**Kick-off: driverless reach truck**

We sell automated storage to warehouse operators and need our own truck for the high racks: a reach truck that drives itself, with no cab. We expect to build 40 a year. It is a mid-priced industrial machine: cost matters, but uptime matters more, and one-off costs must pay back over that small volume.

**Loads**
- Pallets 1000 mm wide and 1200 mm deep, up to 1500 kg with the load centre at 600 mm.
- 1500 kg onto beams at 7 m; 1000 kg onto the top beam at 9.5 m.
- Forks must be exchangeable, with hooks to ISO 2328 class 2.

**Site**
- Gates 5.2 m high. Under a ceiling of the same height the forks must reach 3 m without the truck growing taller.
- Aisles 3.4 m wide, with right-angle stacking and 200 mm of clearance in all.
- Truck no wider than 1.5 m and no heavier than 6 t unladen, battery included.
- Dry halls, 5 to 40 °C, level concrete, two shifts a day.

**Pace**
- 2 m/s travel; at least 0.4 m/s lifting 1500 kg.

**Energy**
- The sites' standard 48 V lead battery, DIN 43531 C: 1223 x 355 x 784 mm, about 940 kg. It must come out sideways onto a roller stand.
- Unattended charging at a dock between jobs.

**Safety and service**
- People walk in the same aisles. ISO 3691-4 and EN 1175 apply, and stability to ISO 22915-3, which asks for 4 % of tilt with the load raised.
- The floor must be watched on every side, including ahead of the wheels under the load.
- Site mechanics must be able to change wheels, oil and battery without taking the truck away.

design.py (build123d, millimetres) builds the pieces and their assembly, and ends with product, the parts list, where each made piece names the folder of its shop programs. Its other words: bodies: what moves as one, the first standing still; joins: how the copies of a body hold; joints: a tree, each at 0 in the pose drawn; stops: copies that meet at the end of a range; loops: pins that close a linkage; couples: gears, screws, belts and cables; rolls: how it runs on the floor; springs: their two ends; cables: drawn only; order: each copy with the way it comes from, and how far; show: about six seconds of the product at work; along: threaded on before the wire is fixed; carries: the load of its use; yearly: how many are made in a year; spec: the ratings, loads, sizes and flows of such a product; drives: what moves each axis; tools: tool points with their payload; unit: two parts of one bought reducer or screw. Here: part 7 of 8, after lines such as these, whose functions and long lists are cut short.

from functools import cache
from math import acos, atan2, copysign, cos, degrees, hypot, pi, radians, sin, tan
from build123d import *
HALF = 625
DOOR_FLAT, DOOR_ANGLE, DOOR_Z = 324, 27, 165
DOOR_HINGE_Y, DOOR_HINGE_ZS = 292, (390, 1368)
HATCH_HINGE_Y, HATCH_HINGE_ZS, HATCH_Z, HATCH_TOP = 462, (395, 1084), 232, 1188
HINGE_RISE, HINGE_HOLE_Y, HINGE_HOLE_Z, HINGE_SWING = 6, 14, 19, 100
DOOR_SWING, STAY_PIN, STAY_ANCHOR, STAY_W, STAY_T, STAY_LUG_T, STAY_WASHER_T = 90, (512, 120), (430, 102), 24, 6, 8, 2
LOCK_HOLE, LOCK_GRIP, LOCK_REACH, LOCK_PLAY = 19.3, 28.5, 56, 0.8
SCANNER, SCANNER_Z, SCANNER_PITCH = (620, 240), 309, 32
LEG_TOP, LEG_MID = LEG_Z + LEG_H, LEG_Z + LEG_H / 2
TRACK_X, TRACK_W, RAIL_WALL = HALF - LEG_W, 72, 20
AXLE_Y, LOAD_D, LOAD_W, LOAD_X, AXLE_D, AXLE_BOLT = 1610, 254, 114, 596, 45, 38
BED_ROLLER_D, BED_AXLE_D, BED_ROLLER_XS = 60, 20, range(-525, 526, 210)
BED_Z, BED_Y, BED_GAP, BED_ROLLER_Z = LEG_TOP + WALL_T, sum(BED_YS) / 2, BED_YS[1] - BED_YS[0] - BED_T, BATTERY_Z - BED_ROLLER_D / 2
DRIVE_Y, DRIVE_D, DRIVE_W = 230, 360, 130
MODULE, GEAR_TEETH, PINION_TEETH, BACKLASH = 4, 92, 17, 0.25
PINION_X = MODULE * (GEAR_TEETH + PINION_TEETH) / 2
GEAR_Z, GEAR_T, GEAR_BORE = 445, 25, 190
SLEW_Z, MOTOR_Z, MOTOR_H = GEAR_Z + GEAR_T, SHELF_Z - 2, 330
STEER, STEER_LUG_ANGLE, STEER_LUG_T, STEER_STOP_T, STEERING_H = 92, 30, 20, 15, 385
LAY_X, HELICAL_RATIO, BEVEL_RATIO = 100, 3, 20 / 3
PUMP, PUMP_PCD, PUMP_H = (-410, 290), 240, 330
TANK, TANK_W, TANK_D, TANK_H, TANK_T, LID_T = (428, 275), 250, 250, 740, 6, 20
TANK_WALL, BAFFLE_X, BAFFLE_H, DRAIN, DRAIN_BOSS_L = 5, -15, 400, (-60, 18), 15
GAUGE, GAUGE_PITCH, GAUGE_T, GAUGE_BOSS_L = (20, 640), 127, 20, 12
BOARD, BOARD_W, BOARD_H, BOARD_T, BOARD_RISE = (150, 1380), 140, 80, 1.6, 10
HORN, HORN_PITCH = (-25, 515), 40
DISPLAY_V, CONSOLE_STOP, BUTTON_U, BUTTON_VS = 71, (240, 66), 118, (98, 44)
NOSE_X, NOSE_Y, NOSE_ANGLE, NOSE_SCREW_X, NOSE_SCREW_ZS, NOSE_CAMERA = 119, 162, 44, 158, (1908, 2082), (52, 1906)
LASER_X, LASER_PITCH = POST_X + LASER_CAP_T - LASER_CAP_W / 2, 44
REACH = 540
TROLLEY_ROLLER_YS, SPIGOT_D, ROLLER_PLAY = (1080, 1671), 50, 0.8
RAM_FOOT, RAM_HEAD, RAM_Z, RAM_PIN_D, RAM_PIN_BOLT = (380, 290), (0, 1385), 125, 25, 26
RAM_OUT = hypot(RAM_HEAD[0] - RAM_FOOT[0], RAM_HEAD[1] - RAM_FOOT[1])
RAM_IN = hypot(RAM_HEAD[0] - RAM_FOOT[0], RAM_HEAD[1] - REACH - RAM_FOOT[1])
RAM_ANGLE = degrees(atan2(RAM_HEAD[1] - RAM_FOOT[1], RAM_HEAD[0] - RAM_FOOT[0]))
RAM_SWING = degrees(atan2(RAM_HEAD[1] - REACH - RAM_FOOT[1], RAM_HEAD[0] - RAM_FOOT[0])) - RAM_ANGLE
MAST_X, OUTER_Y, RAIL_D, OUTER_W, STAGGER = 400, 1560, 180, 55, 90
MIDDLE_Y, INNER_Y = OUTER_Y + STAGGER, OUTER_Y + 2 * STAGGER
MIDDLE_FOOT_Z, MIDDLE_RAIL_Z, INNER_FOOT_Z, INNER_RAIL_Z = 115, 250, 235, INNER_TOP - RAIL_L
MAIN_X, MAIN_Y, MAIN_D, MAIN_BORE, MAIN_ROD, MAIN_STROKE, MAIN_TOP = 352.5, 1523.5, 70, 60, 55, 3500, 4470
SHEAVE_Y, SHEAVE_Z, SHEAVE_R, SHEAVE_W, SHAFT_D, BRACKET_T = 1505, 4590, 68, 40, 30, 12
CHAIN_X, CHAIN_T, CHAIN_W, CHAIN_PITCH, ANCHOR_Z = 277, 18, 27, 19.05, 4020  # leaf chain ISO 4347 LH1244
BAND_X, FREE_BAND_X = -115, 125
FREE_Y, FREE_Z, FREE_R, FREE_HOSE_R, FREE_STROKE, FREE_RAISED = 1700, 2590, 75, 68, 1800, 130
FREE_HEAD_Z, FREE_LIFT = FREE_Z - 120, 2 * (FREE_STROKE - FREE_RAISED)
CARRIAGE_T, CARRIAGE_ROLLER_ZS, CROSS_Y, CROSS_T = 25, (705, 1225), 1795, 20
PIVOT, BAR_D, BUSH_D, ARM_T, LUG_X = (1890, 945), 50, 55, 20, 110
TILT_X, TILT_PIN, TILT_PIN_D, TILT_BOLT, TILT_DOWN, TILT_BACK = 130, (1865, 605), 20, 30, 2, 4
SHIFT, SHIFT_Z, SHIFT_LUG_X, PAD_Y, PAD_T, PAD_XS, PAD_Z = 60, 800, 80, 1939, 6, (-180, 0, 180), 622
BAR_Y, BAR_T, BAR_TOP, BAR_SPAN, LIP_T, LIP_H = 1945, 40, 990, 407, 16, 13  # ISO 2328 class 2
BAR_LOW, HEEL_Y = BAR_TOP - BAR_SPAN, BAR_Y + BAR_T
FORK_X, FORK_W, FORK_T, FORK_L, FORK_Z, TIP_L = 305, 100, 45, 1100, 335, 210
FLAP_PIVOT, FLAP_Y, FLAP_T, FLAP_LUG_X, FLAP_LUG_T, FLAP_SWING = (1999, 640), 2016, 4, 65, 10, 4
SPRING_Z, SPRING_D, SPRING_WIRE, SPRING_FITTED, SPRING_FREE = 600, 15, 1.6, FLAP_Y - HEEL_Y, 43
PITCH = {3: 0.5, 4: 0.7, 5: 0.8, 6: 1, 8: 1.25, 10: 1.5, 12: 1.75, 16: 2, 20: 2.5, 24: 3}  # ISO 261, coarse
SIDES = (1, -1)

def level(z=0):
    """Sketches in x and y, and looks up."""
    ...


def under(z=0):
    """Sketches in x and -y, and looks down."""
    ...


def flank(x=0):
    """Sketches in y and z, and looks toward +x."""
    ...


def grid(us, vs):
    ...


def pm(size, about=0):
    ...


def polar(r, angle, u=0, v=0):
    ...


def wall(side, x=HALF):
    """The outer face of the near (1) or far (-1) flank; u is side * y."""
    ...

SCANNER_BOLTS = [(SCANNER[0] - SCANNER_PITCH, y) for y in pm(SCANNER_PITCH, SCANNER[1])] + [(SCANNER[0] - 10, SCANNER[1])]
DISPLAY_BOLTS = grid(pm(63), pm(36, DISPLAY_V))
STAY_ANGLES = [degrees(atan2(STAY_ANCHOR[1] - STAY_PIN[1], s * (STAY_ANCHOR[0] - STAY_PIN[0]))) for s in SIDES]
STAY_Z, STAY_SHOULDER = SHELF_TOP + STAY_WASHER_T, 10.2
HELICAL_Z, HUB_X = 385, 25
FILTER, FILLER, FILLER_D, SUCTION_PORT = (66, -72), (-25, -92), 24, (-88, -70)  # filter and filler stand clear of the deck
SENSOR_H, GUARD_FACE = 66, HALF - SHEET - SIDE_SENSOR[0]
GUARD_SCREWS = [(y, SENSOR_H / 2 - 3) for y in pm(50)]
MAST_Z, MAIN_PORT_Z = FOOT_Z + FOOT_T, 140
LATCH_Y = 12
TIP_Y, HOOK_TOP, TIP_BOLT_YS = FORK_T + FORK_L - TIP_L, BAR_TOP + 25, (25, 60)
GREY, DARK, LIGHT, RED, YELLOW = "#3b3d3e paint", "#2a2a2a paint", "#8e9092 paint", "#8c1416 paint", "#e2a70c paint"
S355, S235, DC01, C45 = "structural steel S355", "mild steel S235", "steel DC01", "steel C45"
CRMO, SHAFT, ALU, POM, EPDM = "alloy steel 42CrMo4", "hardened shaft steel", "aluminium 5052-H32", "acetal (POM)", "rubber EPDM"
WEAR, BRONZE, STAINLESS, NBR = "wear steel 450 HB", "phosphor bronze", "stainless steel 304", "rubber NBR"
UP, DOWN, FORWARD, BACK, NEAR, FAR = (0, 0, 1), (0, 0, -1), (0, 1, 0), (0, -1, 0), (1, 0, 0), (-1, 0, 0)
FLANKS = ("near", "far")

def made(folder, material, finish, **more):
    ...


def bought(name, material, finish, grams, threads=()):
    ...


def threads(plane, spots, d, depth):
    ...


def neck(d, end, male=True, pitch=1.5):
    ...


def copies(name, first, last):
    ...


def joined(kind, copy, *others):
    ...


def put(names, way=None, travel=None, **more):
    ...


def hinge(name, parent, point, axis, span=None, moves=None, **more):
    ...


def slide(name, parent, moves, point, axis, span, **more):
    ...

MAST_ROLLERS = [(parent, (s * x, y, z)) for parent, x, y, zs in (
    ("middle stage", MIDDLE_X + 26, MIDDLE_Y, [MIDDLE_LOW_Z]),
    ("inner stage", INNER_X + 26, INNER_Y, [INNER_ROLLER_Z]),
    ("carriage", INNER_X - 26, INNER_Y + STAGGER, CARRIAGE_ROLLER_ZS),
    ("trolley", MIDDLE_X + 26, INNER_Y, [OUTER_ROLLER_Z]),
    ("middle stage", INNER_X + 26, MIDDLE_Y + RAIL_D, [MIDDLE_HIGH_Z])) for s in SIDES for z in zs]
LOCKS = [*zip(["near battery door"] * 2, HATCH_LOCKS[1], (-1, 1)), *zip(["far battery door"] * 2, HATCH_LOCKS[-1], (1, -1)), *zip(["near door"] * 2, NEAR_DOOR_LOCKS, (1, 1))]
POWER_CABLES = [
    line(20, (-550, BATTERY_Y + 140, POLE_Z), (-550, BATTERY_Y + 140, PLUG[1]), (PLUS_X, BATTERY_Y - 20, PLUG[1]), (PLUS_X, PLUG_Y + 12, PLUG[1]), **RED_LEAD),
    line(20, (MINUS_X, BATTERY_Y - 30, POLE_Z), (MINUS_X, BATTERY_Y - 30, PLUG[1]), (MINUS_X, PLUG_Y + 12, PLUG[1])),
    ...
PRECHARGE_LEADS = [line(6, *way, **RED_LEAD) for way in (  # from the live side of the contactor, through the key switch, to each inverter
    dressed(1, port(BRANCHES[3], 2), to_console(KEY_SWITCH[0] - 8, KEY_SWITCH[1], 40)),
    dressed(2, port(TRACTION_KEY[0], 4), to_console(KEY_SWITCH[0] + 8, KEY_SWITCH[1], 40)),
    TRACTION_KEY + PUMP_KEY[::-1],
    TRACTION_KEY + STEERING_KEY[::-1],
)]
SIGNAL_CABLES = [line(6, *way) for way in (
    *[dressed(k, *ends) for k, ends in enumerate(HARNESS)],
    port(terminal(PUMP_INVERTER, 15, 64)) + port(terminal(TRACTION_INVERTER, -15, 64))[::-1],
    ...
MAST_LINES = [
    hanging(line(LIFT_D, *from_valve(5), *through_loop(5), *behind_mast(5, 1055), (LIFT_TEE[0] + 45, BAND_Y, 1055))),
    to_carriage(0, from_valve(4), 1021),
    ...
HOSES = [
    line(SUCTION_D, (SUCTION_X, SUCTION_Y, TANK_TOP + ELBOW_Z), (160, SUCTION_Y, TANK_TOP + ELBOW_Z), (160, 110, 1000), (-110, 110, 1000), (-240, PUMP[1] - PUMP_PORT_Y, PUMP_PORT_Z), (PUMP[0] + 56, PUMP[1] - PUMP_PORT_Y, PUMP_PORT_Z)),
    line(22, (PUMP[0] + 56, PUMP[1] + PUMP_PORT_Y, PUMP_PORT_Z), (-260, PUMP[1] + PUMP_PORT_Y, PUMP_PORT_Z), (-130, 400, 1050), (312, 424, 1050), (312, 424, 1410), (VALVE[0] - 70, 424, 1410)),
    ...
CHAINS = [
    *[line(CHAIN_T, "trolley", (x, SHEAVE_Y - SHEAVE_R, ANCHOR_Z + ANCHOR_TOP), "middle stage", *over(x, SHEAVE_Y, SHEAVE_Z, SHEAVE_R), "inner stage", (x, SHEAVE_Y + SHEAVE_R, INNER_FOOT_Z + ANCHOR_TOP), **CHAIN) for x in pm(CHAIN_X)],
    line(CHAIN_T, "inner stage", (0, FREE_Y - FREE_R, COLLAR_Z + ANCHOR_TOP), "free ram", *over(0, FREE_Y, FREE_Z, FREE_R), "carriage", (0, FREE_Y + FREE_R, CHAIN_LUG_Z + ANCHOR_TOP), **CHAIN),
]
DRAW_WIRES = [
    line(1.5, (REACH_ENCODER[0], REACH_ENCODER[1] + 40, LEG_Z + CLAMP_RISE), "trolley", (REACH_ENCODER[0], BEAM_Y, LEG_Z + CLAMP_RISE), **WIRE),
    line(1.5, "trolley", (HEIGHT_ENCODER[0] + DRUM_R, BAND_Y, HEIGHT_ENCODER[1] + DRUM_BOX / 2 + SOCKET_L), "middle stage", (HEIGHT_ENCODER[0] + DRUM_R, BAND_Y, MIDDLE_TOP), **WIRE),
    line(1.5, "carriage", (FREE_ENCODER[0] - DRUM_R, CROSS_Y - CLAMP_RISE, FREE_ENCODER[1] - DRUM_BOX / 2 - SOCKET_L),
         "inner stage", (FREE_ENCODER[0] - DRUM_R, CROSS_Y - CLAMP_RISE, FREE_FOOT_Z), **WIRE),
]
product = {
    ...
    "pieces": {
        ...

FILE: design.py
        "Grease nipple": bought("grease nipple DIN 71412 A M6", "steel", "zinc steel", 3, [neck(6, -5.5, pitch=1)]),
        "Pallet flap": made("pallet_flap", S235, DARK),
        "Screw M6x12": {"bought": "ISO4762 M6x12"},
        "Flap spring": made("flap_spring", STAINLESS, "steel"),
        "Flap screw": bought("shoulder screw ISO 7379 8 x 10, M6", "steel", "blackened steel", 11, [neck(6, -11, pitch=1)]),
        "Fork camera": bought("3D pallet camera, 24 V, Ethernet", "aluminium", "black plastic", 700),
        "Pallet switch": bought("inductive proximity switch, 5 mm range, 24 V", "pa6", "black plastic", 180),
        "Pivot bar": made("pivot_bar", SHAFT, "steel"),
        "Set screw M10x20": {"bought": "ISO4026 M10x20"},
        "Free head base": made("free_head_base", S355, DARK),
        "Free head cheek": made("free_head_cheek", S355, DARK),
        "Screw M16x45": {"bought": "ISO4762 M16x45"},
        "Free sheave hub": bought("leaf chain roller 132 x 40 with double-row bearing, bore 30", "steel", "steel", 400),
        "Free sheave": bought("leaf chain roller 132 x 40 with double-row bearing, bore 30", "steel", "dark steel", 3300),
        "Free hose pulley": made("free_hose_pulley", POM, "black plastic"),
        "Free pin": made("free_pin", CRMO, "blackened steel"),
        "Main sheave hub": bought("leaf chain roller 118 x 40 with double-row bearing, bore 30", "steel", "steel", 400),
        "Main sheave": bought("leaf chain roller 118 x 40 with double-row bearing, bore 30", "steel", "dark steel", 2600),
        "Main hose pulley": made("main_hose_pulley", POM, "black plastic"),
        "Sheave shaft": made("sheave_shaft", SHAFT, "steel"),
        "Button screw M10x20": {"bought": "ISO7380 M10x20"},
        "Sunk screw M16x45": bought("countersunk socket screw ISO 10642 M16 x 45, 10.9", "steel", "blackened steel", 78, [neck(16, -45, pitch=2)]),
        "Roller washer": bought("heavy washer 17.5 x 70 x 8, zinc plated", "steel", "zinc steel", 225),
        "Screw M16x30": {"bought": "ISO4762 M16x30"},
        "Hose manifold": bought("hydraulic distributor block, one port G1/2, two G3/8, 250 bar", "steel", "zinc steel", 750),
        "Trunnion eye": made("trunnion_eye", S355, GREY),
        "Screw M16x140": {"bought": "ISO4762 M16x140", "finish": "zinc steel"},
        "Fork": bought("forged fork 100 x 45 x 1100, hooks to ISO 2328 class 2, special drop, covered cable duct, 1000 kg at 600", "steel", DARK, 58000, threads(level(HOOK_TOP), [(0, LATCH_Y - BAR_T)], 16, 37)),
        "Fork tip": bought("fork tip sensor, 24 V, in a steel shoe", "steel", "black paint", 3800, threads(under(FORK_Z - FORK_T + 22), [(0, -y) for y in TIP_BOLT_YS], 6, 14)),
        "Screw M6x20": {"bought": "ISO4762 M6x20"},
        "Latch pin": bought("fork latch pin M16", "steel", "zinc steel", 110, [{"male": True, "d": 16, "pitch": 2, "from": [0, 0, -36], "to": [0, 0, 0]}]),
        "Power bush": bought("push-in cable bush 28 x 25", "rubber", "black rubber", 10),
        "Cord bush": bought("push-in cable bush 50 x 25", "rubber", "black rubber", 18),
        "Cable bush": bought("push-in cable bush 18 x 10", "rubber", "black rubber", 2),
        "Electrical plate": made("electrical_plate", ALU, "aluminium"),
        "Power inverter": bought("AC inverter 48 V 550 A, CAN, safe torque off, precharge from its key input", "aluminium", "black plastic", 3600),
        "Steering inverter": bought("steering inverter 48 V 70 A, CAN, safe torque off, precharge from its key input", "aluminium", "black plastic", 1100),
        "Contactor": bought("main contactor 48 V 600 A with mirror contact, coil 24 V", "pa6", "black plastic", 1400),
        "Fuse": bought("fuse holder with strip fuse 80 V 500 A", "pa6", "black plastic", 200),
        "Branch fuses": bought("fuse block 80 V with strip fuses 20, 16, 160 and 10 A", "pa6", "black plastic", 350),
        "Charge contactor": bought("contactor 48 V 200 A, coil 24 V", "pa6", "black plastic", 500),
        "Steering fuse": bought("fuse holder with strip fuse 80 V 63 A", "pa6", "black plastic", 90),
        "Computer": bought("vehicle computer with radio, 24 V 45 W", "aluminium", "aluminium", 1900),
        "Safety controller": bought("safety controller 24 V, PL e", "pc", "yellow plastic", 500),
        "Converter": bought("isolated converter 48 V to 24 V 500 W, fused", "aluminium", "aluminium", 1000),
        "Standoff": bought("hexagon standoff M3 x 10, male and female", "brass", "brass", 2, [{"male": True, "d": 3, "pitch": 0.5, "from": [0, 0, -5], "to": [0, 0, 0]}, *threads(level(BOARD_RISE), [(0, 0)], 3, 7)]),
        "Output board": made("output_board", "FR4", "green plastic"),
        "Screw M3x6": {"bought": "ISO4762 M3x6"},
        "Screw M8x25": {"bought": "ISO4762 M8x25"},
        "Valve bank": bought("proportional valve bank for lift, reach and auxiliary, reliefs of 130 bar for lift, 180 for reach and 200 for the rest, with two-channel pressure sensor and CAN driver, 24 V", "steel", "zinc steel", 11000),
        "Pump motor": bought("induction pump motor 48 V 14 kW S3 15%", "steel", "black paint", 48000, threads(level(PUMP_H), [(x, 0) for x in pm(62)], 10, 20)),
        "Gear pump": bought("gear pump 25 cm3, 210 bar", "aluminium", "aluminium", 5200),
        "Tank floor": made("tank_floor", S235, GREY),
        "Tank shell": made("tank_shell", S235, GREY),
        "Tank back": made("tank_back", S235, GREY),
        "Tank ring": made("tank_ring", S235, GREY),
        "Tank gasket": made("tank_gasket", NBR, "black rubber"),
        "Tank cover": made("tank_cover", S235, GREY),
        "Gauge boss": made("gauge_boss", S235, GREY),
        "Level gauge": bought("oil level gauge, 127 between its two hollow bolts M12, with O-rings", "pa12", "clear", 100),
        "Gauge bolt": bought("oil level gauge, 127 between its two hollow bolts M12, with O-rings", "steel", "zinc steel", 39, [neck(12, 1 - GAUGE_T - GAUGE_BOSS_L, pitch=PITCH[12])]),
        "Tank baffle": made("tank_baffle", S235, "steel"),
        "Drain boss": made("drain_boss", S235, GREY, threads=[neck(16, DRAIN_BOSS_L, False)]),
        "Drain valve": bought("self-closing oil drain valve M16 x 1.5 with sealing ring, for a screw-on hose", "brass", "brass", 65, [neck(16, -12)]),
        "Tank lid": made("tank_lid", S235, GREY, threads=[{**threads(level(LID_T), [FILLER], FILLER_D, LID_T)[0], "pitch": 1.5}]),
        "Return filter": bought("tank-top return filter with O-ring and down pipe, 100 l/min, 10 um", "aluminium", "aluminium", 1200),
        "Breather": bought("filler and breather cap M24 x 1.5", "pa6", "black plastic", 50, [neck(FILLER_D, -12)]),
        "Suction pipe": bought("flanged suction elbow DN32 with O-ring and dip tube", "steel", "zinc steel", 1900),
        "Battery plug": bought("battery plug and socket with pull handle, EN 1175, 640 A", "pa6", "black plastic", 1600),
        "Battery tray": bought("lead traction battery 48 V 620 Ah, DIN 43531 C, with single-point watering", "steel", "dark grey paint", 135000),
        "Battery cells": bought("lead traction battery 48 V 620 Ah, DIN 43531 C, with single-point watering", "lead", "black plastic", 804000),
        "Battery stop": made("battery_stop", S355, YELLOW),
        "Gate bar": made("gate_bar", S355, YELLOW),
        "Button screw M10x40": {"bought": "ISO7380 M10x40"},
        "Button screw M8x16": {"bought": "ISO7380 M8x16"},
        "Cord clamp": bought("split cord clamp for 9 mm, two bolts M6", "pp", "black plastic", 55),
        "Hood": made("hood", DC01, GREY),
        "Console": made("console", DC01, GREY),
        "Hood end": made("hood_end", DC01, GREY),
        "Clinch nut M5": {"bought": "CLINCH M5"},
        "Horn": bought("warning sounder 24 V 3 W", "abs", "black plastic", 220, threads(level(), [(x, 0) for x in pm(HORN_PITCH / 2)], 5, 10)),
        "Button screw M5x10": {"bought": "ISO7380 M5x10", "finish": "zinc steel"},
        "Bezel": made("bezel", DC01, "#77797b paint"),
        "Display": bought("touch display 4.3 inch, 24 V", "abs", "light grey plastic", 420, threads(under(), [(u, DISPLAY_V - v) for u, v in DISPLAY_BOLTS], 4, 7)),
        "Display glass": bought("touch display 4.3 inch, 24 V", "glass", "#5d7472 plastic", 30),
        "Screw M4x8": {"bought": "ISO4762 M4x8"},
        "Start button": bought("push button 22 mm, white, 1 NO", "pa6", "white plastic", 35, [neck(22, -16)]),
        "Panel nut": bought("panel nut M22 x 1.5", "pa6", "black plastic", 6, [neck(22, -5, False)]),
        "Start contacts": bought("push button 22 mm, white, 1 NO", "pa6", "grey plastic", 28),
        "Reset button": bought("push button 22 mm, blue, 1 NO", "pa6", "#3d8fd0 plastic", 35, [neck(22, -16)]),
        "Reset contacts": bought("push button 22 mm, blue, 1 NO", "pa6", "grey plastic", 28),
        "Key switch": bought("key switch 22 mm, 2 NO, 60 V 10 A", "pa6", "dark steel", 35, [neck(22, -16)]),
        "Key contacts": bought("key switch 22 mm, 2 NO, 60 V 10 A", "pa6", "grey plastic", 28),
        "Stop collar": bought("emergency stop switch with a 66 mm guard collar, M22 neck, 2 NC", "pa6", "yellow plastic", 20, [neck(22, -16)]),
        "Stop head": bought("emergency stop switch with a 66 mm guard collar, M22 neck, 2 NC", "pa6", "red plastic", 14),
        "Stop contacts": bought("emergency stop switch with a 66 mm guard collar, M22 neck, 2 NC", "pa6", "grey plastic", 28),
        "Spot lamp": bought("blue floor spot lamp, 24 V 6 W", "aluminium", "black plastic", 450),
        "Screw M5x12": {"bought": "ISO4762 M5x12"},
        "Tall post": made("tall_post", DC01, GREY, inside="black paint"),
        "Clinch nut M6": {"bought": "CLINCH M6"},
        "Bridge back": made("bridge_back", DC01, GREY),
        "Bridge floor": made("bridge_floor", DC01, "black paint"),
        "Bridge front": made("bridge_front", DC01, "black paint"),
        "Short post": made("short_post", DC01, GREY, inside="black paint"),
        "Bridge roof": made("bridge_roof", DC01, GREY),
        "Post cover": made("post_cover", DC01, GREY),
        "Lamp base": bought("amber warning lamp 24 V 3 W, M22 neck", "pc", "dark grey plastic", 70, [neck(22, -16)]),
        "Lamp lens": bought("amber warning lamp 24 V 3 W, M22 neck", "pc", "#f0a010 plastic", 40),
        "Antenna": bought("blade antenna 2.4 and 5 GHz, M22 neck", "abs", "light grey plastic", 90, [neck(22, -16)]),
        "Pendant": bought("manual control pendant in its holder, 24 V", "abs", "dark grey plastic", 420, threads(under(), [(0, v) for v in pm(35)], 5, 12)),
        "Nose cover": made("nose_cover", DC01, LIGHT),
        "Near nose cheek": made("near_nose_cheek", DC01, GREY),
        "Far nose cheek": made("far_nose_cheek", DC01, GREY),
        "Nose camera": bought("3D obstacle camera, 24 V, Ethernet", "aluminium", "light grey plastic", 650, [t for s in SIDES for t in threads(wall(s, NOSE_X), [(y, 0) for y in pm(12)], 4, 10)]),
        "Button screw M4x10": {"bought": "ISO7380 M4x10", "finish": "blackened steel"},
        "Laser sleeve": made("laser_sleeve", S235, GREY),
        "Laser lid": made("laser_lid", DC01, GREY),
        "Laser body": bought("navigation laser scanner 360 degrees, 24 V 10 W, Ethernet", "aluminium", "grey plastic", 750, threads(level(), grid(pm(LASER_PITCH), pm(LASER_PITCH)), 5, 10)),
        "Laser window": bought("navigation laser scanner 360 degrees, 24 V 10 W, Ethernet", "acrylic", "#b8566a plastic", 60),
        "Button screw M8x12": {"bought": "ISO7380 M8x12", "finish": "zinc steel"},

        "Side sensor": bought("side obstacle sensor, 24 V", "pa6", "black plastic", 600, threads(flank(GUARD_FACE), GUARD_SCREWS, 4, 8)),
        "Sensor guard": made("sensor_guard", DC01, GREY),
        "Screw M5x80": {"bought": "ISO4762 M5x80"},
        "Scanner body": bought("safety laser scanner 275 degrees, 24 V 7 W, two OSSD", "aluminium", "dark grey plastic", 1000, threads(level(), [(x - SCANNER[0], y - SCANNER[1]) for x, y in SCANNER_BOLTS], 6, 12)),
        "Scanner window": bought("safety laser scanner 275 degrees, 24 V 7 W, two OSSD", "pc", "dark steel", 150),
        "Door buffer": {"bought": "FOOT 20x6"},
        "Battery door": made("battery_door", DC01, GREY),
        "Hinge pad": made("hinge_pad", S235, GREY),
        "Hatch strip": made("hatch_strip", EPDM, "black rubber"),
        "Lock barrel": bought("cam lock 19 mm, square key", "zinc", "chrome", 45, [neck(19, 0.1 - LOCK_GRIP, pitch=1)]),
        "Lock core": bought("cam lock 19 mm, square key", "zinc", "chrome", 22),
        "Lock nut": bought("cam lock 19 mm, square key", "steel", "zinc steel", 7, [neck(19, -5, False, 1)]),
        "Lock tongue": bought("cam lock 19 mm, square key", "steel", "zinc steel", 30),
        "Near side panel": made("near_side_panel", DC01, GREY),
        "Far side panel": made("far_side_panel", DC01, GREY),
        "Rating plate": made("rating_plate", ALU, "white paint"),
        "Hinge leaf": bought("steel stop hinge 60 x 44, opens 100 degrees", "steel", "black paint", 40),
        "Hinge base": bought("steel stop hinge 60 x 44, opens 100 degrees", "steel", "black paint", 65),
        "Button screw M5x12": {"bought": "ISO7380 M5x12"},
        "Button screw M5x16": {"bought": "ISO7380 M5x16"},
        "Near shroud": made("near_shroud", DC01, GREY),
        "Shroud lid": made("shroud_lid", DC01, GREY),
        "Far shroud": made("far_shroud", DC01, GREY),
        "Button screw M6x20": {"bought": "ISO7380 M6x20"},
        "Service socket": bought("flanged service socket, 48 V 16 A", "pa6", "black plastic", 260),
        "Charging block": bought("charging contact block, two poles, 48 V 150 A, with wall sleeves and moulded-in leads of 35 mm2", "pa6", "#58b878 plastic", 540),
        "Charging pad": bought("charging contact block, two poles, 48 V 150 A, with wall sleeves and moulded-in leads of 35 mm2", "brass", "brass", 185),
        "Near upper panel": made("near_upper_panel", DC01, GREY),
        "Far upper panel": made("far_upper_panel", DC01, GREY),
        "Reflector": bought("self-adhesive reflector 32 x 120", "acrylic", "white plastic", 9),
        "Far door": made("far_door", DC01, RED),
        "Far crown": made("far_crown", DC01, LIGHT),
        "Lap strip": made("lap_strip", DC01, "black paint"),
        "Hinge strip": made("hinge_strip", S235, RED),
        "Door strip": made("door_strip", EPDM, "black rubber"),
        "Near door": made("near_door", DC01, RED),
        "Near crown": made("near_crown", DC01, LIGHT),
        "Stay lug": made("stay_lug", S235, RED),
        "Door stay": made("door_stay", S235, "zinc steel"),
        "Stay washer": {"bought": "ISO7089 M10"},
        "Stay screw": bought("shoulder screw 10 x 10, M8, ISO 7379, 12.9", "steel", "blackened steel", 20.4, [neck(8, -13, pitch=PITCH[8])]),
    },
    "bodies": {
        "chassis": ["Bumper-1"],
        **{f"bed roller {k}": [f"Bed roller-{k}"] for k, _ in enumerate(BED_ROLLER_XS, 1)},
        "near load wheel": ["Load hub-1", "Load tyre-1", "Wheel bearing outer-1", "Wheel bearing outer-2"],
        "far load wheel": ["Load hub-2", "Load tyre-2", "Wheel bearing outer-3", "Wheel bearing outer-4"],
        "drive unit": ["Gearbox housing-1", "Steering gear-1", "Slewing inner-1", "Traction stator-1", *copies("Screw M10x110", 1, 6), "Brake body-1",
            "Steering lug-1", *copies("Screw M10x130", 1, 2), *copies("Screw M8x80", 1, 3), "Motor encoder-1", "Screw M4x10-1", "Screw M4x10-2"],
        "traction rotor": ["Gearbox input-1", "Traction rotor-1", "Brake disc-1"],
        "layshaft": ["Gearbox layshaft-1"],
        "drive wheel": ["Gearbox output-1", "Drive wheel-1", *copies("Screw M12x30", 1, 6)],
        "steering pinion": ["Steering shaft-1", "Steering pinion-1", "End washer-1", "Screw M10x20-1"],
        "reach barrel": ["Reach barrel-1"],
        "reach rod": ["Reach rod-1"],
        "trolley": [*copies("Screw M12x55", 7, 10), "Reach pin-2", "Screw M8x20-2", "Height encoder-2", "Screw M5x16-5", "Screw M5x16-6",
            "Trolley beam-1", "Trolley lug-1", "Trolley deck-1", "Trolley side-1", "Trolley side-2", "Trolley back-1", "Loop bracket-1",
            *copies("Trolley roller stub", 1, 4), *copies("Trolley roller race", 1, 4), "Lift tee-1", *copies("Screw M6x16", 1, 6),
            "Junction box-1", "Loop clamp-1", "Loop clamp-2", "Screw M6x55-1", "Screw M6x55-2", "Screw M6x55-7", "Screw M6x55-8",
            "Mast foot-1", "Outer rail-1", "Outer rail-2", "Outer head-1", "Outer head-2", "Base tie-1", "Trunnion tie-1", "Anchor tie-1",
            "Anchor lug-1", "Anchor lug-2", *copies("Barrel keeper", 1, 4), *copies("Barrel hook", 1, 4), "Sling peg-1", "Sling peg-2", "Hose manifold-1",
            "Button screw M8x16-1", "Button screw M8x16-2", "Cord clamp-1", "Screw M6x55-11", "Screw M6x55-12", "Low wrap-1", "Top wrap-1", "Trunnion plate-1",
            "Trunnion plate-2", "Trunnion-1", "Trunnion-2", "Front scanner-1", "Main barrel-1", "Main barrel-2", "Set screw M10x25-1",
            "Set screw M10x25-2", "Chain anchor-1", "Chain anchor-2", "Chain end-1", "Chain end-2", *copies("Anchor nut", 1, 6),
            "Mast roller stub-9", "Mast roller stub-10", "Mast roller race-9", "Mast roller race-10", *copies("Roller shim", 9, 10), "Band clamp-3", "Band clamp-4",
            "Screw M16x45-2", "Screw M16x45-3", "Trunnion eye-1", "Trunnion eye-2", *copies("Screw M16x140", 1, 4),
            "Back band-1", "Back bush-1", "Back bush-2", "Head peg-1", "Head peg-2", "Screw M16x20-1"],
        "trolley roller 1": ["Trolley roller-1"],
        "trolley roller 2": ["Trolley roller-2"],
        "trolley roller 3": ["Trolley roller-3"],
        "trolley roller 4": ["Trolley roller-4"],
        "middle stage": ["End washer-3", "End washer-4", "Main rod-1", "Main rod-2", "Mast rail-1", "Mast rail-2", "Stage stop-1",
            *copies("Middle foot plate", 1, 2), *copies("Middle head plate", 1, 2),
            "Middle tie-1", "Middle tie-2", "Target tie-1", *copies("Sheave bracket", 1, 6), "Mast crown-1", "Mast roller stub-1",
            "Mast roller stub-2", "Mast roller stub-11", "Mast roller stub-12", "Mast roller race-1", "Mast roller race-2",
            *copies("Roller shim", 1, 2), *copies("Roller shim", 11, 12),
            "Mast roller race-11", "Mast roller race-12", "Stage target-1", "Button screw M8x20-1", "Button screw M8x20-2",
            "Main sheave hub-1", "Main sheave hub-2", "Sheave shaft-1", "Button screw M10x20-1", "Button screw M10x20-2",
            "Sunk screw M16x45-1", "Sunk screw M16x45-2", "Roller washer-1", "Roller washer-2", "Screw M16x30-1", "Screw M16x30-2"],
        "mast roller 1": ["Mast roller-1"],
        "mast roller 2": ["Mast roller-2"],
        "inner stage": [*copies("Screw M6x55", 3, 6), *copies("Chain anchor", 3, 5), *copies("Anchor nut", 7, 15), "Mast rail-3", "Mast rail-4",
            "Mast roller stub-3", "Mast roller stub-4", "Mast roller race-3", "Mast roller race-4", *copies("Roller shim", 3, 4), "Inner foot-1", *copies("Inner foot plate", 1, 2),
            "Stage lug-1", "Carriage stop-1", "Carriage stop-2", *copies("Screw M16x40", 1, 6), *copies("Button screw M6x10", 1, 2), "Port valve-1",
            "Head tie-1", *copies("Inner tie", 1, 3), "Hose tie-1", "Collar tie-1", "Free collar-1",
            "Band clamp-1", "Band clamp-2", "Free band clamp-1", "Free band clamp-2", "Free barrel-1", "Screw M16x50-1"],
        "mast roller 3": ["Mast roller-3"],
        "mast roller 4": ["Mast roller-4"],
        "free ram": ["End washer-2", "Screw M10x20-2", "Free rod-1", "Free head base-1", "Free head cheek-1", "Free head cheek-2", "Screw M16x45-1",
            "Free sheave hub-1", "Free pin-1"],
        "carriage": ["Height encoder-1", "Screw M5x16-3", "Screw M5x16-4", *copies("Screw M6x16", 7, 10), "Carriage box-1", "Chain anchor-6",
            *copies("Anchor nut", 16, 18), *copies("Mast roller stub", 5, 8), *copies("Mast roller race", 5, 8), *copies("Roller shim", 5, 8), "Carriage plate-1",
            "Carriage side-1", "Carriage side-2", "Carriage rib-1", "Carriage tie-1", "Carriage lug-1", "Bush-1", "Bush-2", "Edge trim-1", "Edge trim-2",
            "Tilt barrel-1", "Tilt barrel-2", *copies("Screw M10x30", 1, 8), "Selector valve-1", "Twin clamp-1", "Screw M6x55-13"],
        "mast roller 5": ["Mast roller-5"],
        "mast roller 6": ["Mast roller-6"],
        "mast roller 7": ["Mast roller-7"],
        "mast roller 8": ["Mast roller-8"],
        "tilt rods": ["Tilt rod-1", "Tilt rod-2", "Tilt pin-1", "Set screw M8x10-1", "Set screw M8x10-2"],
        "tilt frame": ["Tilt beam-1", "Tilt arm-1", "Tilt arm-2", *copies("Tilt lug", 1, 4), "Slide pad-1", *copies("Screw M5x25", 1, 3),
            "Shift barrel-1", "Screw M12x40-1", "Pivot bar-1", "Set screw M10x20-1", "Set screw M10x20-2"],
        "fork frame": [*copies("Screw M6x16", 11, 16), "Bush-3", "Bush-4", "Shift rod-1", "Screw M12x40-2", "Frame web-1", "Top bar-1", "Low bar-1",
            "Bar lug-1", "Bar lug-2", "Shift lug-1", "Fork camera-1", "Pallet switch-1", "Pallet switch-2", "Fork-1", "Fork-2", "Fork tip-1",
            "Fork tip-2", *copies("Screw M6x20", 1, 4), "Latch pin-1", "Latch pin-2", *copies("Screw M10x20", 3, 6), "End washer-5", "End washer-6",
            "Grease nipple-1", "Grease nipple-2", "Flap lug-1", "Flap lug-2", "Flap screw-1", "Flap screw-2", "Screw M6x12-1", "Flap spring-1"],
        "pallet flap": ["Pallet flap-1", "Clinch nut M6-1"],
        "free sheave": ["Free sheave-1"],
        "free hose pulley": ["Free hose pulley-1"],
        "main sheave 1": ["Main sheave-1"],
        "main sheave 2": ["Main sheave-2"],
        "main hose pulley": ["Main hose pulley-1"],
        "mast roller 9": ["Mast roller-9"],
        "mast roller 10": ["Mast roller-10"],
        "mast roller 11": ["Mast roller-11"],
        "mast roller 12": ["Mast roller-12"],
        "near battery door": ["Battery door-1", "Hinge pad-1", "Hinge pad-2", "Hatch strip-1", "Lock barrel-1", "Lock barrel-2", "Lock nut-1", "Lock nut-2",
            "Hinge leaf-1", "Hinge leaf-2", *copies("Button screw M5x12", 1, 4)],
        "lock 1": ["Lock core-1", "Lock tongue-1"],
        "lock 2": ["Lock core-2", "Lock tongue-2"],
        "far battery door": ["Battery door-2", "Hinge pad-3", "Hinge pad-4", "Hatch strip-2", "Lock barrel-3", "Lock barrel-4", "Lock nut-3", "Lock nut-4",
            "Hinge leaf-3", "Hinge leaf-4", *copies("Button screw M5x12", 5, 8)],
        "lock 3": ["Lock core-3", "Lock tongue-3"],
        "lock 4": ["Lock core-4", "Lock tongue-4"],
        "far door": ["Hinge leaf-5", "Hinge leaf-6", *copies("Button screw M5x12", 9, 12), "Far door-1", "Far crown-1", "Lap strip-1", "Hinge strip-1",
            "Door strip-1", "Stay lug-2", "Stay washer-2", "Stay washer-6", "Stay screw-2"],
        "far stay": ["Door stay-2"],
        "near door": ["Lock barrel-5", "Lock barrel-6", "Lock nut-5", "Lock nut-6", "Hinge leaf-7", "Hinge leaf-8",
            *copies("Button screw M5x12", 13, 16), "Hinge strip-2", "Door strip-2", "Near door-1", "Near crown-1", "Stay lug-1", "Stay washer-1", "Stay washer-5", "Stay screw-1"],
        "near stay": ["Door stay-1"],
        "lock 5": ["Lock core-5", "Lock tongue-5"],
        "lock 6": ["Lock core-6", "Lock tongue-6"],
    },
    # Screws in steel are of class 10.9, with medium thread lock; chain anchors have a lock nut.
    "joins": [
        *joined("weld", "Belly plate-1", "Bumper-1"),
        *joined("weld", "Skirt-1", "Bumper-1"),
        *joined("weld", "Ram lug-1", "Skirt-1"),
        *joined("weld", "Bulkhead-1", "Bumper-1"),
        *joined("weld", "Near pillar-1", "Bumper-1", "Bulkhead-1"),
        *joined("weld", "Far pillar-1", "Bumper-1", "Bulkhead-1"),
        *joined("weld", "Counterweight-1", "Skirt-1"),
        *joined("weld", "Counterweight-2", "Skirt-1"),
        *joined("weld", "Counterweight-3", "Skirt-1"),
        *joined("weld", "Counterweight-4", "Skirt-1"),
        *joined("weld", "Scanner bracket-1", "Skirt-1", "Near pillar-1"),
        *joined("weld", "Scanner bracket-2", "Skirt-1", "Far pillar-1"),
        *joined("weld", "Shelf-1", "Skirt-1", "Counterweight-3", "Counterweight-4", "Bulkhead-1", "Near pillar-1", "Far pillar-1"),
        *joined("weld", "Track-1", "Bulkhead-1", "Belly plate-1"),
        *joined("weld", "Track-2", "Bulkhead-1", "Belly plate-1"),
        *joined("weld", "Leg beam-1", "Track-1", "Belly plate-1", "Bulkhead-1"),
        *joined("weld", "Leg beam-2", "Track-2", "Belly plate-1", "Bulkhead-1"),
        *joined("weld", "Inner cheek-1", "Track-1", "Leg beam-1"),
        *joined("weld", "Inner cheek-2", "Track-2", "Leg beam-2"),
        *joined("weld", "Housing back-1", "Leg beam-1", "Inner cheek-1"),
        *joined("weld", "Housing back-2", "Leg beam-2", "Inner cheek-2"),
        *joined("weld", "Outer cheek-1", "Housing back-1"),
        *joined("weld", "Outer cheek-2", "Housing back-2"),
        *joined("weld", "Housing front-1", "Inner cheek-1", "Outer cheek-1"),
        *joined("weld", "Housing front-2", "Inner cheek-2", "Outer cheek-2"),
        *joined("weld", "Leg toe-1", "Housing front-1"),
        *joined("weld", "Leg toe-2", "Housing front-2"),
        *joined("weld", "Tray-1", "Leg beam-1", "Leg beam-2", "Track-1", "Track-2", "Bulkhead-1"),
        *joined("weld", "Battery bed-1", "Tray-1"),
        *joined("weld", "Battery bed-2", "Tray-1"),
        *joined("weld", "Battery sill-1", "Tray-1", "Battery bed-1", "Battery bed-2"),
        *joined("weld", "Battery sill-2", "Tray-1", "Battery bed-1", "Battery bed-2"),
        *joined("weld", "Gate bar-1", "Battery stop-1"),
        *joined("weld", "Gate bar-2", "Battery stop-2"),
        *joined("weld", "Hold down-1", "Bulkhead-1"),
        *joined("weld", "Hold down-2", "Front wall-1"),
        *[join for axle in copies("Bed axle", 1, len(BED_ROLLER_XS)) for join in joined("rests", axle, "Battery bed-1", "Battery bed-2")],
        *joined("weld", "Front wall-1", "Tray-1"),
        *joined("weld", "Panel ledge-1", "Front wall-1", "Near pillar-1"),
        *joined("weld", "Panel ledge-2", "Front wall-1", "Far pillar-1"),
        *joined("weld", "Deck-1", "Bulkhead-1", "Front wall-1", "Near pillar-1", "Far pillar-1"),
        *joined("weld", "Post lug-1", "Deck-1"),
        *joined("weld", "Post lug-2", "Deck-1"),
        *joined("weld", "Lock keeper-1", "Deck-1"),
        *joined("press", "Wheel bearing outer-1", "Load hub-1"),
        *joined("press", "Wheel bearing outer-2", "Load hub-1"),
        *joined("press", "Wheel bearing outer-3", "Load hub-2"),
        *joined("press", "Wheel bearing outer-4", "Load hub-2"),
        *joined("weld", "Trolley lug-1", "Trolley beam-1"),
        *joined("weld", "Trolley deck-1", "Trolley beam-1"),
        *joined("weld", "Trolley side-1", "Trolley beam-1", "Trolley deck-1"),
        *joined("weld", "Trolley side-2", "Trolley beam-1", "Trolley deck-1"),
        *joined("weld", "Trolley back-1", "Trolley side-1", "Trolley side-2"),
        *joined("weld", "Back band-1", "Trolley back-1"),
        *joined("press", "Trolley back-1", "Back bush-1", "Back bush-2"),
        *joined("weld", "Loop bracket-1", "Trolley side-1"),
        *joined("weld", "Trolley roller stub-1", "Trolley side-1"),
        *joined("weld", "Trolley roller stub-2", "Trolley side-1"),
        *joined("weld", "Trolley roller stub-3", "Trolley side-2"),
        *joined("weld", "Trolley roller stub-4", "Trolley side-2"),
        *joined("press", "Trolley roller race-1", "Trolley roller stub-1"),
        *joined("press", "Trolley roller race-2", "Trolley roller stub-2"),
        *joined("press", "Trolley roller race-3", "Trolley roller stub-3"),
        *joined("press", "Trolley roller race-4", "Trolley roller stub-4"),
        *joined("weld", "Outer rail-1", "Mast foot-1"),
        *joined("weld", "Outer rail-2", "Mast foot-1"),
        *joined("weld", "Outer head-1", "Outer rail-1"),
        *joined("weld", "Outer head-2", "Outer rail-2"),
        *joined("weld", "Base tie-1", "Outer rail-1", "Outer rail-2", "Mast foot-1"),
        *joined("weld", "Trunnion tie-1", "Outer rail-1", "Outer rail-2"),
        *joined("weld", "Anchor tie-1", "Outer rail-1", "Outer rail-2"),
        *joined("weld", "Anchor lug-1", "Anchor tie-1"),
        *joined("weld", "Anchor lug-2", "Anchor tie-1"),
        *joined("weld", "Trunnion tie-1", "Barrel keeper-1", "Barrel keeper-2"),
        *joined("weld", "Anchor tie-1", "Barrel keeper-3", "Barrel keeper-4"),
        *joined("weld", "Outer rail-1", "Barrel hook-1", "Barrel hook-3"),
        *joined("weld", "Outer rail-2", "Barrel hook-2", "Barrel hook-4"),
        *joined("weld", "Top wrap-1", "Sling peg-1", "Sling peg-2", "Head peg-1", "Head peg-2"),
        *joined("weld", "Low wrap-1", "Outer rail-1", "Outer rail-2"),
        *joined("weld", "Top wrap-1", "Outer rail-1", "Outer rail-2", "Outer head-1", "Outer head-2"),
        *joined("weld", "Trunnion plate-1", "Outer rail-1", "Trunnion tie-1"),
        *joined("weld", "Trunnion plate-2", "Outer rail-2", "Trunnion tie-1"),
        *joined("weld", "Trunnion-1", "Trunnion plate-1"),
        *joined("weld", "Trunnion-2", "Trunnion plate-2"),
        *joined("weld", "Mast rail-1", "Middle foot plate-1", "Middle head plate-1"),
        *joined("weld", "Mast rail-2", "Middle foot plate-2", "Middle head plate-2"),
        *joined("weld", "Middle tie-1", "Mast rail-1", "Mast rail-2"),
        *joined("weld", "Middle tie-2", "Mast rail-1", "Mast rail-2"),
        *joined("weld", "Target tie-1", "Mast rail-1", "Mast rail-2"),
        *joined("weld", "Stage stop-1", "Middle tie-2"),
        *joined("weld", "Sheave bracket-1", "Middle tie-2"),
        *joined("weld", "Sheave bracket-2", "Middle tie-2"),
        *joined("weld", "Sheave bracket-3", "Middle tie-2"),
        *joined("weld", "Sheave bracket-4", "Middle tie-2"),
        *joined("weld", "Sheave bracket-5", "Middle tie-2"),
        *joined("weld", "Sheave bracket-6", "Middle tie-2"),
        *joined("weld", "Mast crown-1", "Sheave bracket-1", "Sheave bracket-2", "Sheave bracket-3", "Sheave bracket-4", "Sheave bracket-5", "Sheave bracket-6", "Middle head plate-1", "Middle head plate-2"),
        *joined("weld", "Mast roller stub-1", "Middle foot plate-1"),
        *joined("weld", "Mast roller stub-2", "Middle foot plate-2"),
        *joined("press", "Mast roller race-1", "Mast roller stub-1"),
        *joined("press", "Mast roller race-2", "Mast roller stub-2"),
        *joined("weld", "Inner foot plate-1", "Inner foot-1", "Mast rail-3"),
        *joined("weld", "Inner foot plate-2", "Inner foot-1", "Mast rail-4"),
        *joined("weld", "Inner tie-1", "Inner foot-1"),
        *joined("weld", "Inner tie-2", "Mast rail-3", "Mast rail-4"),
        *joined("weld", "Inner tie-3", "Mast rail-3", "Mast rail-4"),
        *joined("weld", "Head tie-1", "Mast rail-3", "Mast rail-4"),
        *joined("weld", "Hose tie-1", "Mast rail-3", "Mast rail-4"),
        *joined("weld", "Collar tie-1", "Mast rail-3", "Mast rail-4"),
        *joined("weld", "Free collar-1", "Collar tie-1"),
        *joined("weld", "Mast roller stub-3", "Inner foot plate-1"),
        *joined("weld", "Mast roller stub-4", "Inner foot plate-2"),
        *joined("press", "Mast roller race-3", "Mast roller stub-3"),
        *joined("press", "Mast roller race-4", "Mast roller stub-4"),
        *joined("weld", "Carriage side-1", "Carriage plate-1"),
        *joined("weld", "Carriage side-2", "Carriage plate-1"),
        *joined("weld", "Carriage rib-1", "Carriage plate-1", "Carriage side-1", "Carriage side-2"),
        *joined("weld", "Carriage tie-1", "Carriage side-1", "Carriage side-2"),
        *joined("weld", "Carriage lug-1", "Carriage plate-1"),
        *joined("weld", "Mast roller stub-5", "Carriage side-1"),
        *joined("weld", "Mast roller stub-6", "Carriage side-1"),
        *joined("weld", "Mast roller stub-7", "Carriage side-2"),
        *joined("weld", "Mast roller stub-8", "Carriage side-2"),
        *joined("press", "Mast roller race-5", "Mast roller stub-5"),
        *joined("press", "Mast roller race-6", "Mast roller stub-6"),
        *joined("press", "Mast roller race-7", "Mast roller stub-7"),
        *joined("press", "Mast roller race-8", "Mast roller stub-8"),
        *joined("press", "Bush-1", "Carriage side-1"),
        *joined("press", "Bush-2", "Carriage side-2"),
        *joined("glue", "Edge trim-1", "Carriage plate-1"),
        *joined("glue", "Edge trim-2", "Carriage plate-1"),
        *joined("weld", "Tilt arm-1", "Tilt beam-1"),
        *joined("weld", "Tilt arm-2", "Tilt beam-1"),
        *joined("weld", "Tilt lug-1", "Tilt beam-1"),
        *joined("weld", "Tilt lug-2", "Tilt beam-1"),
        *joined("weld", "Tilt lug-3", "Tilt beam-1"),
        *joined("weld", "Tilt lug-4", "Tilt beam-1"),
        *joined("weld", "Top bar-1", "Frame web-1"),
        *joined("weld", "Low bar-1", "Frame web-1"),
        *joined("weld", "Bar lug-1", "Top bar-1"),
        *joined("weld", "Bar lug-2", "Top bar-1"),
        *joined("weld", "Shift lug-1", "Frame web-1"),
        *joined("weld", "Low bar-1", "Flap lug-1", "Flap lug-2"),
        *joined("press", "Clinch nut M6-1", "Pallet flap-1"),
        *joined("press", "Bush-3", "Bar lug-1"),
        *joined("press", "Bush-4", "Bar lug-2"),
        *joined("weld", "Free head cheek-1", "Free head base-1"),
        *joined("weld", "Free head cheek-2", "Free head base-1"),
        *joined("press", "Mast roller race-9", "Mast roller stub-9"),
        *joined("press", "Mast roller race-10", "Mast roller stub-10"),
        *joined("press", "Mast roller race-11", "Mast roller stub-11"),
        *joined("press", "Mast roller race-12", "Mast roller stub-12"),
        *joined("press", "Power bush-1", "Bulkhead-1"),
        *joined("press", "Power bush-2", "Bulkhead-1"),
        *joined("press", "Cord bush-1", "Bulkhead-1"),
        *joined("press", "Cable bush-1", "Bulkhead-1"),
        *joined("press", "Cable bush-2", "Electrical plate-1"),
        *joined("press", "Cable bush-6", "Leg beam-1"),
        *joined("press", "Cable bush-7", "Leg beam-2"),
        *joined("press", "Bulkhead-1", *copies("Cable bush", 8, 11)),
        *joined("weld", "Tank shell-1", "Tank floor-1"),
        *joined("weld", "Tank baffle-1", "Tank floor-1"),
        *joined("weld", "Tank back-1", "Tank floor-1", "Tank shell-1", "Drain boss-1", "Tank ring-1", "Gauge boss-1", "Gauge boss-2"),
        *joined("weld", "Tank lid-1", "Tank shell-1", "Tank back-1"),
        *joined("press", "Cable bush-3", "Front wall-1"),
        *joined("press", "Cable bush-4", "Front wall-1"),
        *joined("weld", "Console-1", "Hood-1"),
        *joined("weld", "Hood end-1", "Hood-1"),
        *joined("press", "Clinch nut M5-1", "Console-1"),
        *joined("press", "Clinch nut M5-2", "Console-1"),
        *joined("press", "Clinch nut M5-3", "Console-1"),
        *joined("press", "Clinch nut M5-4", "Console-1"),
        *joined("press", "Clinch nut M6-2", "Tall post-1"),
        *joined("press", "Clinch nut M6-3", "Tall post-1"),
        *joined("weld", "Bridge back-1", "Tall post-1"),
        *joined("press", "Clinch nut M6-4", "Bridge back-1"),
        *joined("press", "Clinch nut M6-5", "Bridge back-1"),
        *joined("press", "Clinch nut M6-6", "Bridge back-1"),
        *joined("press", "Clinch nut M6-7", "Bridge back-1"),
        *joined("weld", "Bridge floor-1", "Bridge back-1"),
        *joined("weld", "Bridge front-1", "Tall post-1", "Bridge floor-1"),
        *joined("weld", "Short post-1", "Bridge back-1", "Bridge front-1"),
        *joined("weld", "Bridge roof-1", "Bridge back-1", "Bridge front-1", "Short post-1"),
        *joined("weld", "Post cover-1", "Tall post-1"),
        *joined("press", "Clinch nut M5-5", "Tall post-1"),
        *joined("press", "Clinch nut M5-6", "Tall post-1"),
        *joined("press", "Clinch nut M5-7", "Short post-1"),
        *joined("press", "Clinch nut M5-8", "Short post-1"),
        *joined("press", "Clinch nut M5-9", "Short post-1"),
        *joined("press", "Cable bush-5", "Bridge back-1"),
        *joined("weld", "Near nose cheek-1", "Nose cover-1"),
        *joined("weld", "Far nose cheek-1", "Nose cover-1"),
        *joined("weld", "Laser lid-1", "Laser sleeve-1"),
        *joined("glue", "Door buffer-1", "Skirt-1"),
        *joined("glue", "Door buffer-2", "Skirt-1"),
        *joined("weld", "Hinge pad-1", "Battery door-1"),
        *joined("weld", "Hinge pad-2", "Battery door-1"),
        *joined("glue", "Hatch strip-1", "Battery door-1"),
        *joined("weld", "Hinge pad-3", "Battery door-2"),
        *joined("weld", "Hinge pad-4", "Battery door-2"),
        *joined("glue", "Hatch strip-2", "Battery door-2"),
        *joined("weld", "Shroud lid-1", "Near shroud-1"),
        *joined("weld", "Shroud lid-2", "Far shroud-1"),
        *joined("press", "Charging pad-1", "Charging block-1"),
        *joined("press", "Charging pad-2", "Charging block-1"),
        *joined("glue", "Rating plate-1", "Near side panel-1"),
        *joined("glue", "Reflector-1", "Near upper panel-1"),
        *joined("glue", "Reflector-2", "Far upper panel-1"),
        *joined("weld", "Far crown-1", "Far door-1"),
        *joined("weld", "Lap strip-1", "Far door-1"),
        *joined("weld", "Hinge strip-1", "Far door-1"),
        *joined("glue", "Door strip-1", "Far door-1"),
        *joined("weld", "Near crown-1", "Near door-1"),
        *joined("weld", "Hinge strip-2", "Near door-1"),
        *joined("glue", "Door strip-2", "Near door-1"),
        *joined("weld", "Stay lug-1", "Near door-1"),
        *joined("weld", "Stay lug-2", "Far door-1"),
    ],
    "joints": [
        hinge("steering", "chassis", (0, DRIVE_Y, SLEW_Z), UP, [-STEER, STEER], "drive unit"),
        hinge("steering pinion", "chassis", (PINION_X, DRIVE_Y, GEAR_Z), UP),
        hinge("traction", "drive unit", (0, DRIVE_Y, DRIVE_D / 2), NEAR, moves="drive wheel"),
        hinge("layshaft", "drive unit", (LAY_X, DRIVE_Y, HELICAL_Z), UP),
        hinge("traction rotor", "drive unit", (0, DRIVE_Y, MOTOR_Z), UP),
        hinge("near load wheel", "chassis", (LOAD_X, AXLE_Y, LOAD_D / 2), NEAR),
        hinge("far load wheel", "chassis", (-LOAD_X, AXLE_Y, LOAD_D / 2), NEAR),
        slide("reach", "chassis", "trolley", (0, RAM_HEAD[1], LEG_MID), FORWARD, [-REACH, 0]),
        hinge("reach barrel", "chassis", (*RAM_FOOT, RAM_Z), UP, [0, RAM_SWING]),
        slide("reach rod", "reach barrel", "reach rod", (*RAM_FOOT, RAM_Z), (*polar(1, RAM_ANGLE), 0), [RAM_IN - RAM_OUT, 0]),
        slide("main lift", "trolley", "middle stage", (0, MIDDLE_Y, MAST_Z), UP, [0, MAIN_STROKE]),
        slide("inner lift", "middle stage", "inner stage", (0, INNER_Y, INNER_FOOT_Z), UP, [0, MAIN_STROKE]),
        slide("free ram", "inner stage", "free ram", (0, FREE_Y, FREE_HEAD_Z), UP, [-FREE_RAISED, FREE_STROKE - FREE_RAISED]),
        slide("free lift", "inner stage", "carriage", (0, INNER_Y + STAGGER, CARRIAGE_ROLLER_ZS[0]), UP, [-2 * FREE_RAISED, FREE_LIFT]),
        hinge("tilt", "carriage", (0, *PIVOT), NEAR, [-TILT_DOWN, TILT_BACK], "tilt frame"),
        slide("tilt rods", "carriage", "tilt rods", (0, *TILT_PIN), FORWARD, [-13, 25]),
        slide("side shift", "tilt frame", "fork frame", (0, *PIVOT), NEAR, [-SHIFT, SHIFT]),
        hinge("pallet flap", "fork frame", (0, *FLAP_PIVOT), FAR, [0, FLAP_SWING]),
        *[hinge(f"bed roller {k}", "chassis", (x, BED_Y, BED_ROLLER_Z), FORWARD) for k, x in enumerate(BED_ROLLER_XS, 1)],
        *[hinge(f"trolley roller {k}", "trolley", (s * (TRACK_X - 40), y, LEG_MID), NEAR) for k, (s, y) in enumerate(grid(SIDES, TROLLEY_ROLLER_YS), 1)],
        *[hinge(f"mast roller {k}", parent, point, NEAR) for k, (parent, point) in enumerate(MAST_ROLLERS, 1)],
        *[hinge(f"main sheave {k}", "middle stage", (x, SHEAVE_Y, SHEAVE_Z), NEAR) for k, x in enumerate(pm(CHAIN_X), 1)],
        hinge("main hose pulley", "middle stage", (BAND_X, SHEAVE_Y, SHEAVE_Z), NEAR),
        hinge("free sheave", "free ram", (0, FREE_Y, FREE_Z), NEAR),
        hinge("free hose pulley", "free ram", (FREE_BAND_X, FREE_Y, FREE_Z), NEAR),
        hinge("near battery door", "chassis", (HALF + HINGE_RISE, HATCH_HINGE_Y, HATCH_Z), DOWN, [0, HINGE_SWING], after={"lock 1": 90, "lock 2": 90}),
        hinge("far battery door", "chassis", (-HALF - HINGE_RISE, HATCH_HINGE_Y, HATCH_Z), UP, [0, HINGE_SWING], after={"lock 3": 90, "lock 4": 90}),
        hinge("near door", "chassis", (HALF + HINGE_RISE, DOOR_HINGE_Y, DOOR_Z), UP, [0, DOOR_SWING], after={"lock 5": 90, "lock 6": 90}),
        hinge("far door", "chassis", (-HALF - HINGE_RISE, DOOR_HINGE_Y, DOOR_Z), DOWN, [0, DOOR_SWING], after={"lock 5": 90, "lock 6": 90, "near door": DOOR_SWING}),
        *[hinge(f"{side} stay", f"{side} door", (s * STAY_PIN[0], STAY_PIN[1], STAY_Z), UP) for side, s in zip(FLANKS, SIDES)],
        *[hinge(f"lock {k}", parent, place.position, Plane(place).z_dir * sense, [0, 90], holds_by=[f"Lock core-{k}", f"Lock barrel-{k}"]) for k, (parent, place, sense) in enumerate(LOCKS, 1)],
    ],
    "stops": [
        {"joint": "free lift", "at": FREE_LIFT, "between": ["Carriage side-1", "Carriage stop-1"]},
        {"joint": "inner lift", "at": MAIN_STROKE, "between": ["Stage lug-1", "Stage stop-1"]},
        *[{"joint": "steering", "at": end, "between": ["Steering lug-1", "Steering stop-1"]} for end in pm(STEER)],
        *[{"joint": "pallet flap", "at": end, "between": ["Pallet flap-1", "Flap lug-1"]} for end in (0, FLAP_SWING)],
        *[{"joint": f"{side} door", "at": DOOR_SWING, "between": [f"Door stay-{k}", f"Stay screw-{k + 2}"]} for k, side in enumerate(FLANKS, 1)],
    ],
    "springs": [{"copy": "Flap spring-1", "from": ["fork frame", [0, HEEL_Y, SPRING_Z]], "to": ["pallet flap", [0, FLAP_Y, SPRING_Z]]}],
    "loops": [
        {"between": ["reach rod", "trolley"], "at": [*RAM_HEAD, RAM_Z], "axis": UP},
        {"between": ["tilt frame", "tilt rods"], "type": "slot", "at": [0, *TILT_PIN], "axis": NEAR, "along": UP},
        *[{"between": [f"{side} stay", "chassis"], "type": "slot", "at": [s * STAY_ANCHOR[0], STAY_ANCHOR[1], STAY_Z + STAY_T / 2], "axis": UP, "along": [*polar(1, angle), 0]}
          for side, s, angle in zip(FLANKS, SIDES, STAY_ANGLES)],
    ],
    "couples": [
        {"follows": "steering pinion", "drive": "steering", "ratio": -GEAR_TEETH / PINION_TEETH, "between": ["Steering pinion-1", "Steering gear-1"]},
        {"follows": "layshaft", "drive": "traction", "ratio": BEVEL_RATIO, "between": ["Gearbox layshaft-1", "Gearbox output-1"], "unit": True},
        {"follows": "traction rotor", "drive": "layshaft", "ratio": -HELICAL_RATIO, "between": ["Gearbox input-1", "Gearbox layshaft-1"], "unit": True},
        {"follows": "inner lift", "drive": "main lift", "ratio": 1, "cable": True},
        {"follows": "free ram", "drive": "free lift", "ratio": 0.5, "cable": True},
    ],
    # A cylinder has no brake: shut valves hold it. "main lift" is the sum of both its cylinders, and so is "tilt"
    # Rated is 120 bar for the lifts and 170 at most for the rest, peak the relief valve's setting.
    # The speeds are those of the empty truck; laden, it lifts about 15 % slower.
    "drives": [
        {"joint": "traction", "by": ["Traction stator-1", "Traction rotor-1"], "rated": 390, "peak": 900, "speed": 640, "brake": True},
        {"joint": "steering", "by": ["Steering motor-1", "Steering shaft-1"], "rated": 1000, "peak": 1400, "speed": 52},
        {"joint": "reach", "by": ["Reach barrel-1", "Reach rod-1"], "rated": 15000, "peak": 18000, "speed": 200, "brake": True},
        {"joint": "main lift", "by": ["Main barrel-1", "Main rod-1"], "rated": 57000, "peak": 61500, "speed": 260, "brake": True},
        {"joint": "free lift", "by": ["Free barrel-1", "Free rod-1"], "rated": 26500, "peak": 28500, "speed": 520, "brake": True},
        {"joint": "tilt", "by": ["Tilt barrel-1", "Tilt rod-1"], "rated": 14500, "peak": 17000, "speed": 2, "brake": True},
        {"joint": "side shift", "by": ["Shift barrel-1", "Shift rod-1"], "rated": 12000, "peak": 15000, "speed": 80, "brake": True},
    ],
    # Load chart at 600, as on the rating plate: 1500 kg to a fork height of 8000, 1250 kg to 9500, 1100 kg to the top. Reached out, with the mast's
    # bend and play, it then tips at 4.8 % or more; ISO 22915-3 asks 4 %. The safety controller weighs the load by the lift pressure and stops the lift there.
    "tools": [{"on": "Fork-1", "at": [0, HEEL_Y + FORK_T + 600, FORK_Z], "payload_kg": 1500}],
    "rolls": {"along": FORWARD, "wheels": [["traction", "Drive wheel-1"], ["near load wheel", "Load tyre-1"], ["far load wheel", "Load tyre-2"]], "driven_by": "traction"},
    "carries": [{"on": ["Fork-1", "Fork-2"], "newtons": 14700}],

    # 48 V, 620 Ah battery: 640 A plug, 500 A fuse and 600 A contactor in 120 mm2; behind the contactor, the inverters of traction (300 A peak)
    #   and pump (400 A peak) in 70 mm2 and, through its 63 A fuse, that of the steering (45 A peak) in 16 mm2. Over CAN the inverters
    #   hold their sum to 480 A, and to 640 A for 10 s. The plug is the isolator: its handle lies just behind the far battery door.
    #   Branch fuses, ahead of the contactor: converter 20 A, service socket 16 A, charging 160 A, key 10 A. A contactor keeps the charging pads dead off the dock.
    #   Precharge: the key switch's second pole feeds the key inputs of all three inverters, which charge their DC links through their own resistors
    #   and keep them charged while the contactor is open. It closes only when all three report, over CAN, a link within 3 V of the battery.
    #   The steering motor's commutation signals run in its power cable. The rail is insulated from the frame, as EN 1175 asks.
    # 24 V, 20 A converter, enabled by the key switch: computer, safety controller, output board, and through their cables every sensor.
    #   Safety controller, in: three stop buttons, reset button, both corner scanners, both leg scanners, both battery gates' switches,
    #   the encoders of traction, steering and reach, the lift's pressure sensor,
    #   the contactor's mirror contact and, through the loop, the front scanner, the height encoder and the free-lift encoder.
    #   Out: safe torque off at all three inverters, and the board's safe rail. So a stop button takes torque and supply from every drive,
    #   applies the brake and shuts the valves. It also limits speed and reach by height and load, turns the scanners' fields with the
    #   steering, and stops lowering when the pressure falls (slack chain).
    #   Output board, 5 A: contactor coil, brake and valve bank on the safe rail; two fans, two amber lamps and two spot lamps.
    #   Computer: CAN to the inverters, the valve bank and the board; charge contactor, display, start button, pendant, antenna, horn,
    #   navigation laser, nose camera and side sensors; through the loop, a cord to the carriage's box, which serves the
    #   selector valve, the tilt and shift position sensors, the fork camera, the pallet flap's switches and the fork tips.
    # Oil: tank, pump and valve bank; two hoses to the reach cylinder, one line to the lift cylinders, two to the selector valve for tilt and side shift.
    #   Whatever flexes is hose, at no less than its least bend radius; the fixed runs in the body, trolley and carriage are steel pipe.
    "cables": POWER_CABLES + PRECHARGE_LEADS + SIGNAL_CABLES + MAST_LINES + HOSES + CHAINS + DRAW_WIRES,
    "order": [
        put(["Bumper-1"]),
        put(["Belly plate-1"], FORWARD, 400),
        put(["Skirt-1"], UP, 450),
        put(["Ram lug-1"], FORWARD, 180),
        put(["Bulkhead-1"], UP, 720),
        put(["Near pillar-1"], NEAR, 40),
        put(["Far pillar-1"], FAR, 40),
        put(["Counterweight-1"], BACK, 250),
        put(["Counterweight-2"], BACK, 250),
        put(["Counterweight-3"], BACK, 250),
        put(["Counterweight-4"], BACK, 250),
        put(["Scanner bracket-1", "Scanner bracket-2"], BACK, 160),
        put(["Shelf-1"], BACK, 470),
        put(["Track-1", "Track-2"], UP, 160),
        put(["Leg beam-1", "Leg beam-2"], UP, 160),
        put(["Inner cheek-1", "Inner cheek-2"], FORWARD, 320),
        put(["Housing back-1", "Housing back-2"], UP, 180),
        put(["Outer cheek-1"], NEAR, 40),
        put(["Outer cheek-2"], FAR, 40),
        put(["Housing front-1", "Housing front-2"], FORWARD, 30),
        put(["Leg toe-1", "Leg toe-2"], FORWARD, 70),
        put(["Tray-1"], UP, 30),
        put(["Battery bed-1", "Battery bed-2"], UP, 110),
        put(["Battery sill-1", "Battery sill-2"], UP, 110),
        put(["Hold down-1"], FORWARD, 40),
        put(["Front wall-1"], FORWARD, 30),
        put(["Hold down-2"], BACK, 40),
        put(["Panel ledge-1"], NEAR, 30),
        put(["Panel ledge-2"], FAR, 30),
        put(["Deck-1"], UP, 30),
        put(["Post lug-1", "Post lug-2"], UP, 150),
        put(["Lock keeper-1"], DOWN, 150),
        *[put([f"Gate switch-{k}"], path=[(-30 * s, 0, 0), (0, 0, 130), (400 * s, 0, 0)]) for k, s in enumerate(SIDES, 1)],
        *[put([f"Bed axle-{k}", f"Bed roller-{k}"], path=[(0, 0, 100), (1300, 0, 0)]) for k, _ in enumerate(BED_ROLLER_XS, 1)],
        {"group": "near load wheel", "steps": [
            put(["Load hub-1", "Load tyre-1"]),
            put(["Wheel bearing outer-1", "Wheel bearing inner-1"], NEAR, 50),
            put(["Wheel spacer-1"], FAR, 90),
            put(["Wheel bearing outer-2", "Wheel bearing inner-2"], FAR, 50),
            put(["Shim-1"], NEAR, 30),
            put(["Shim-2"], FAR, 30),
        ]},
        put(["@near load wheel"], UP, 300),
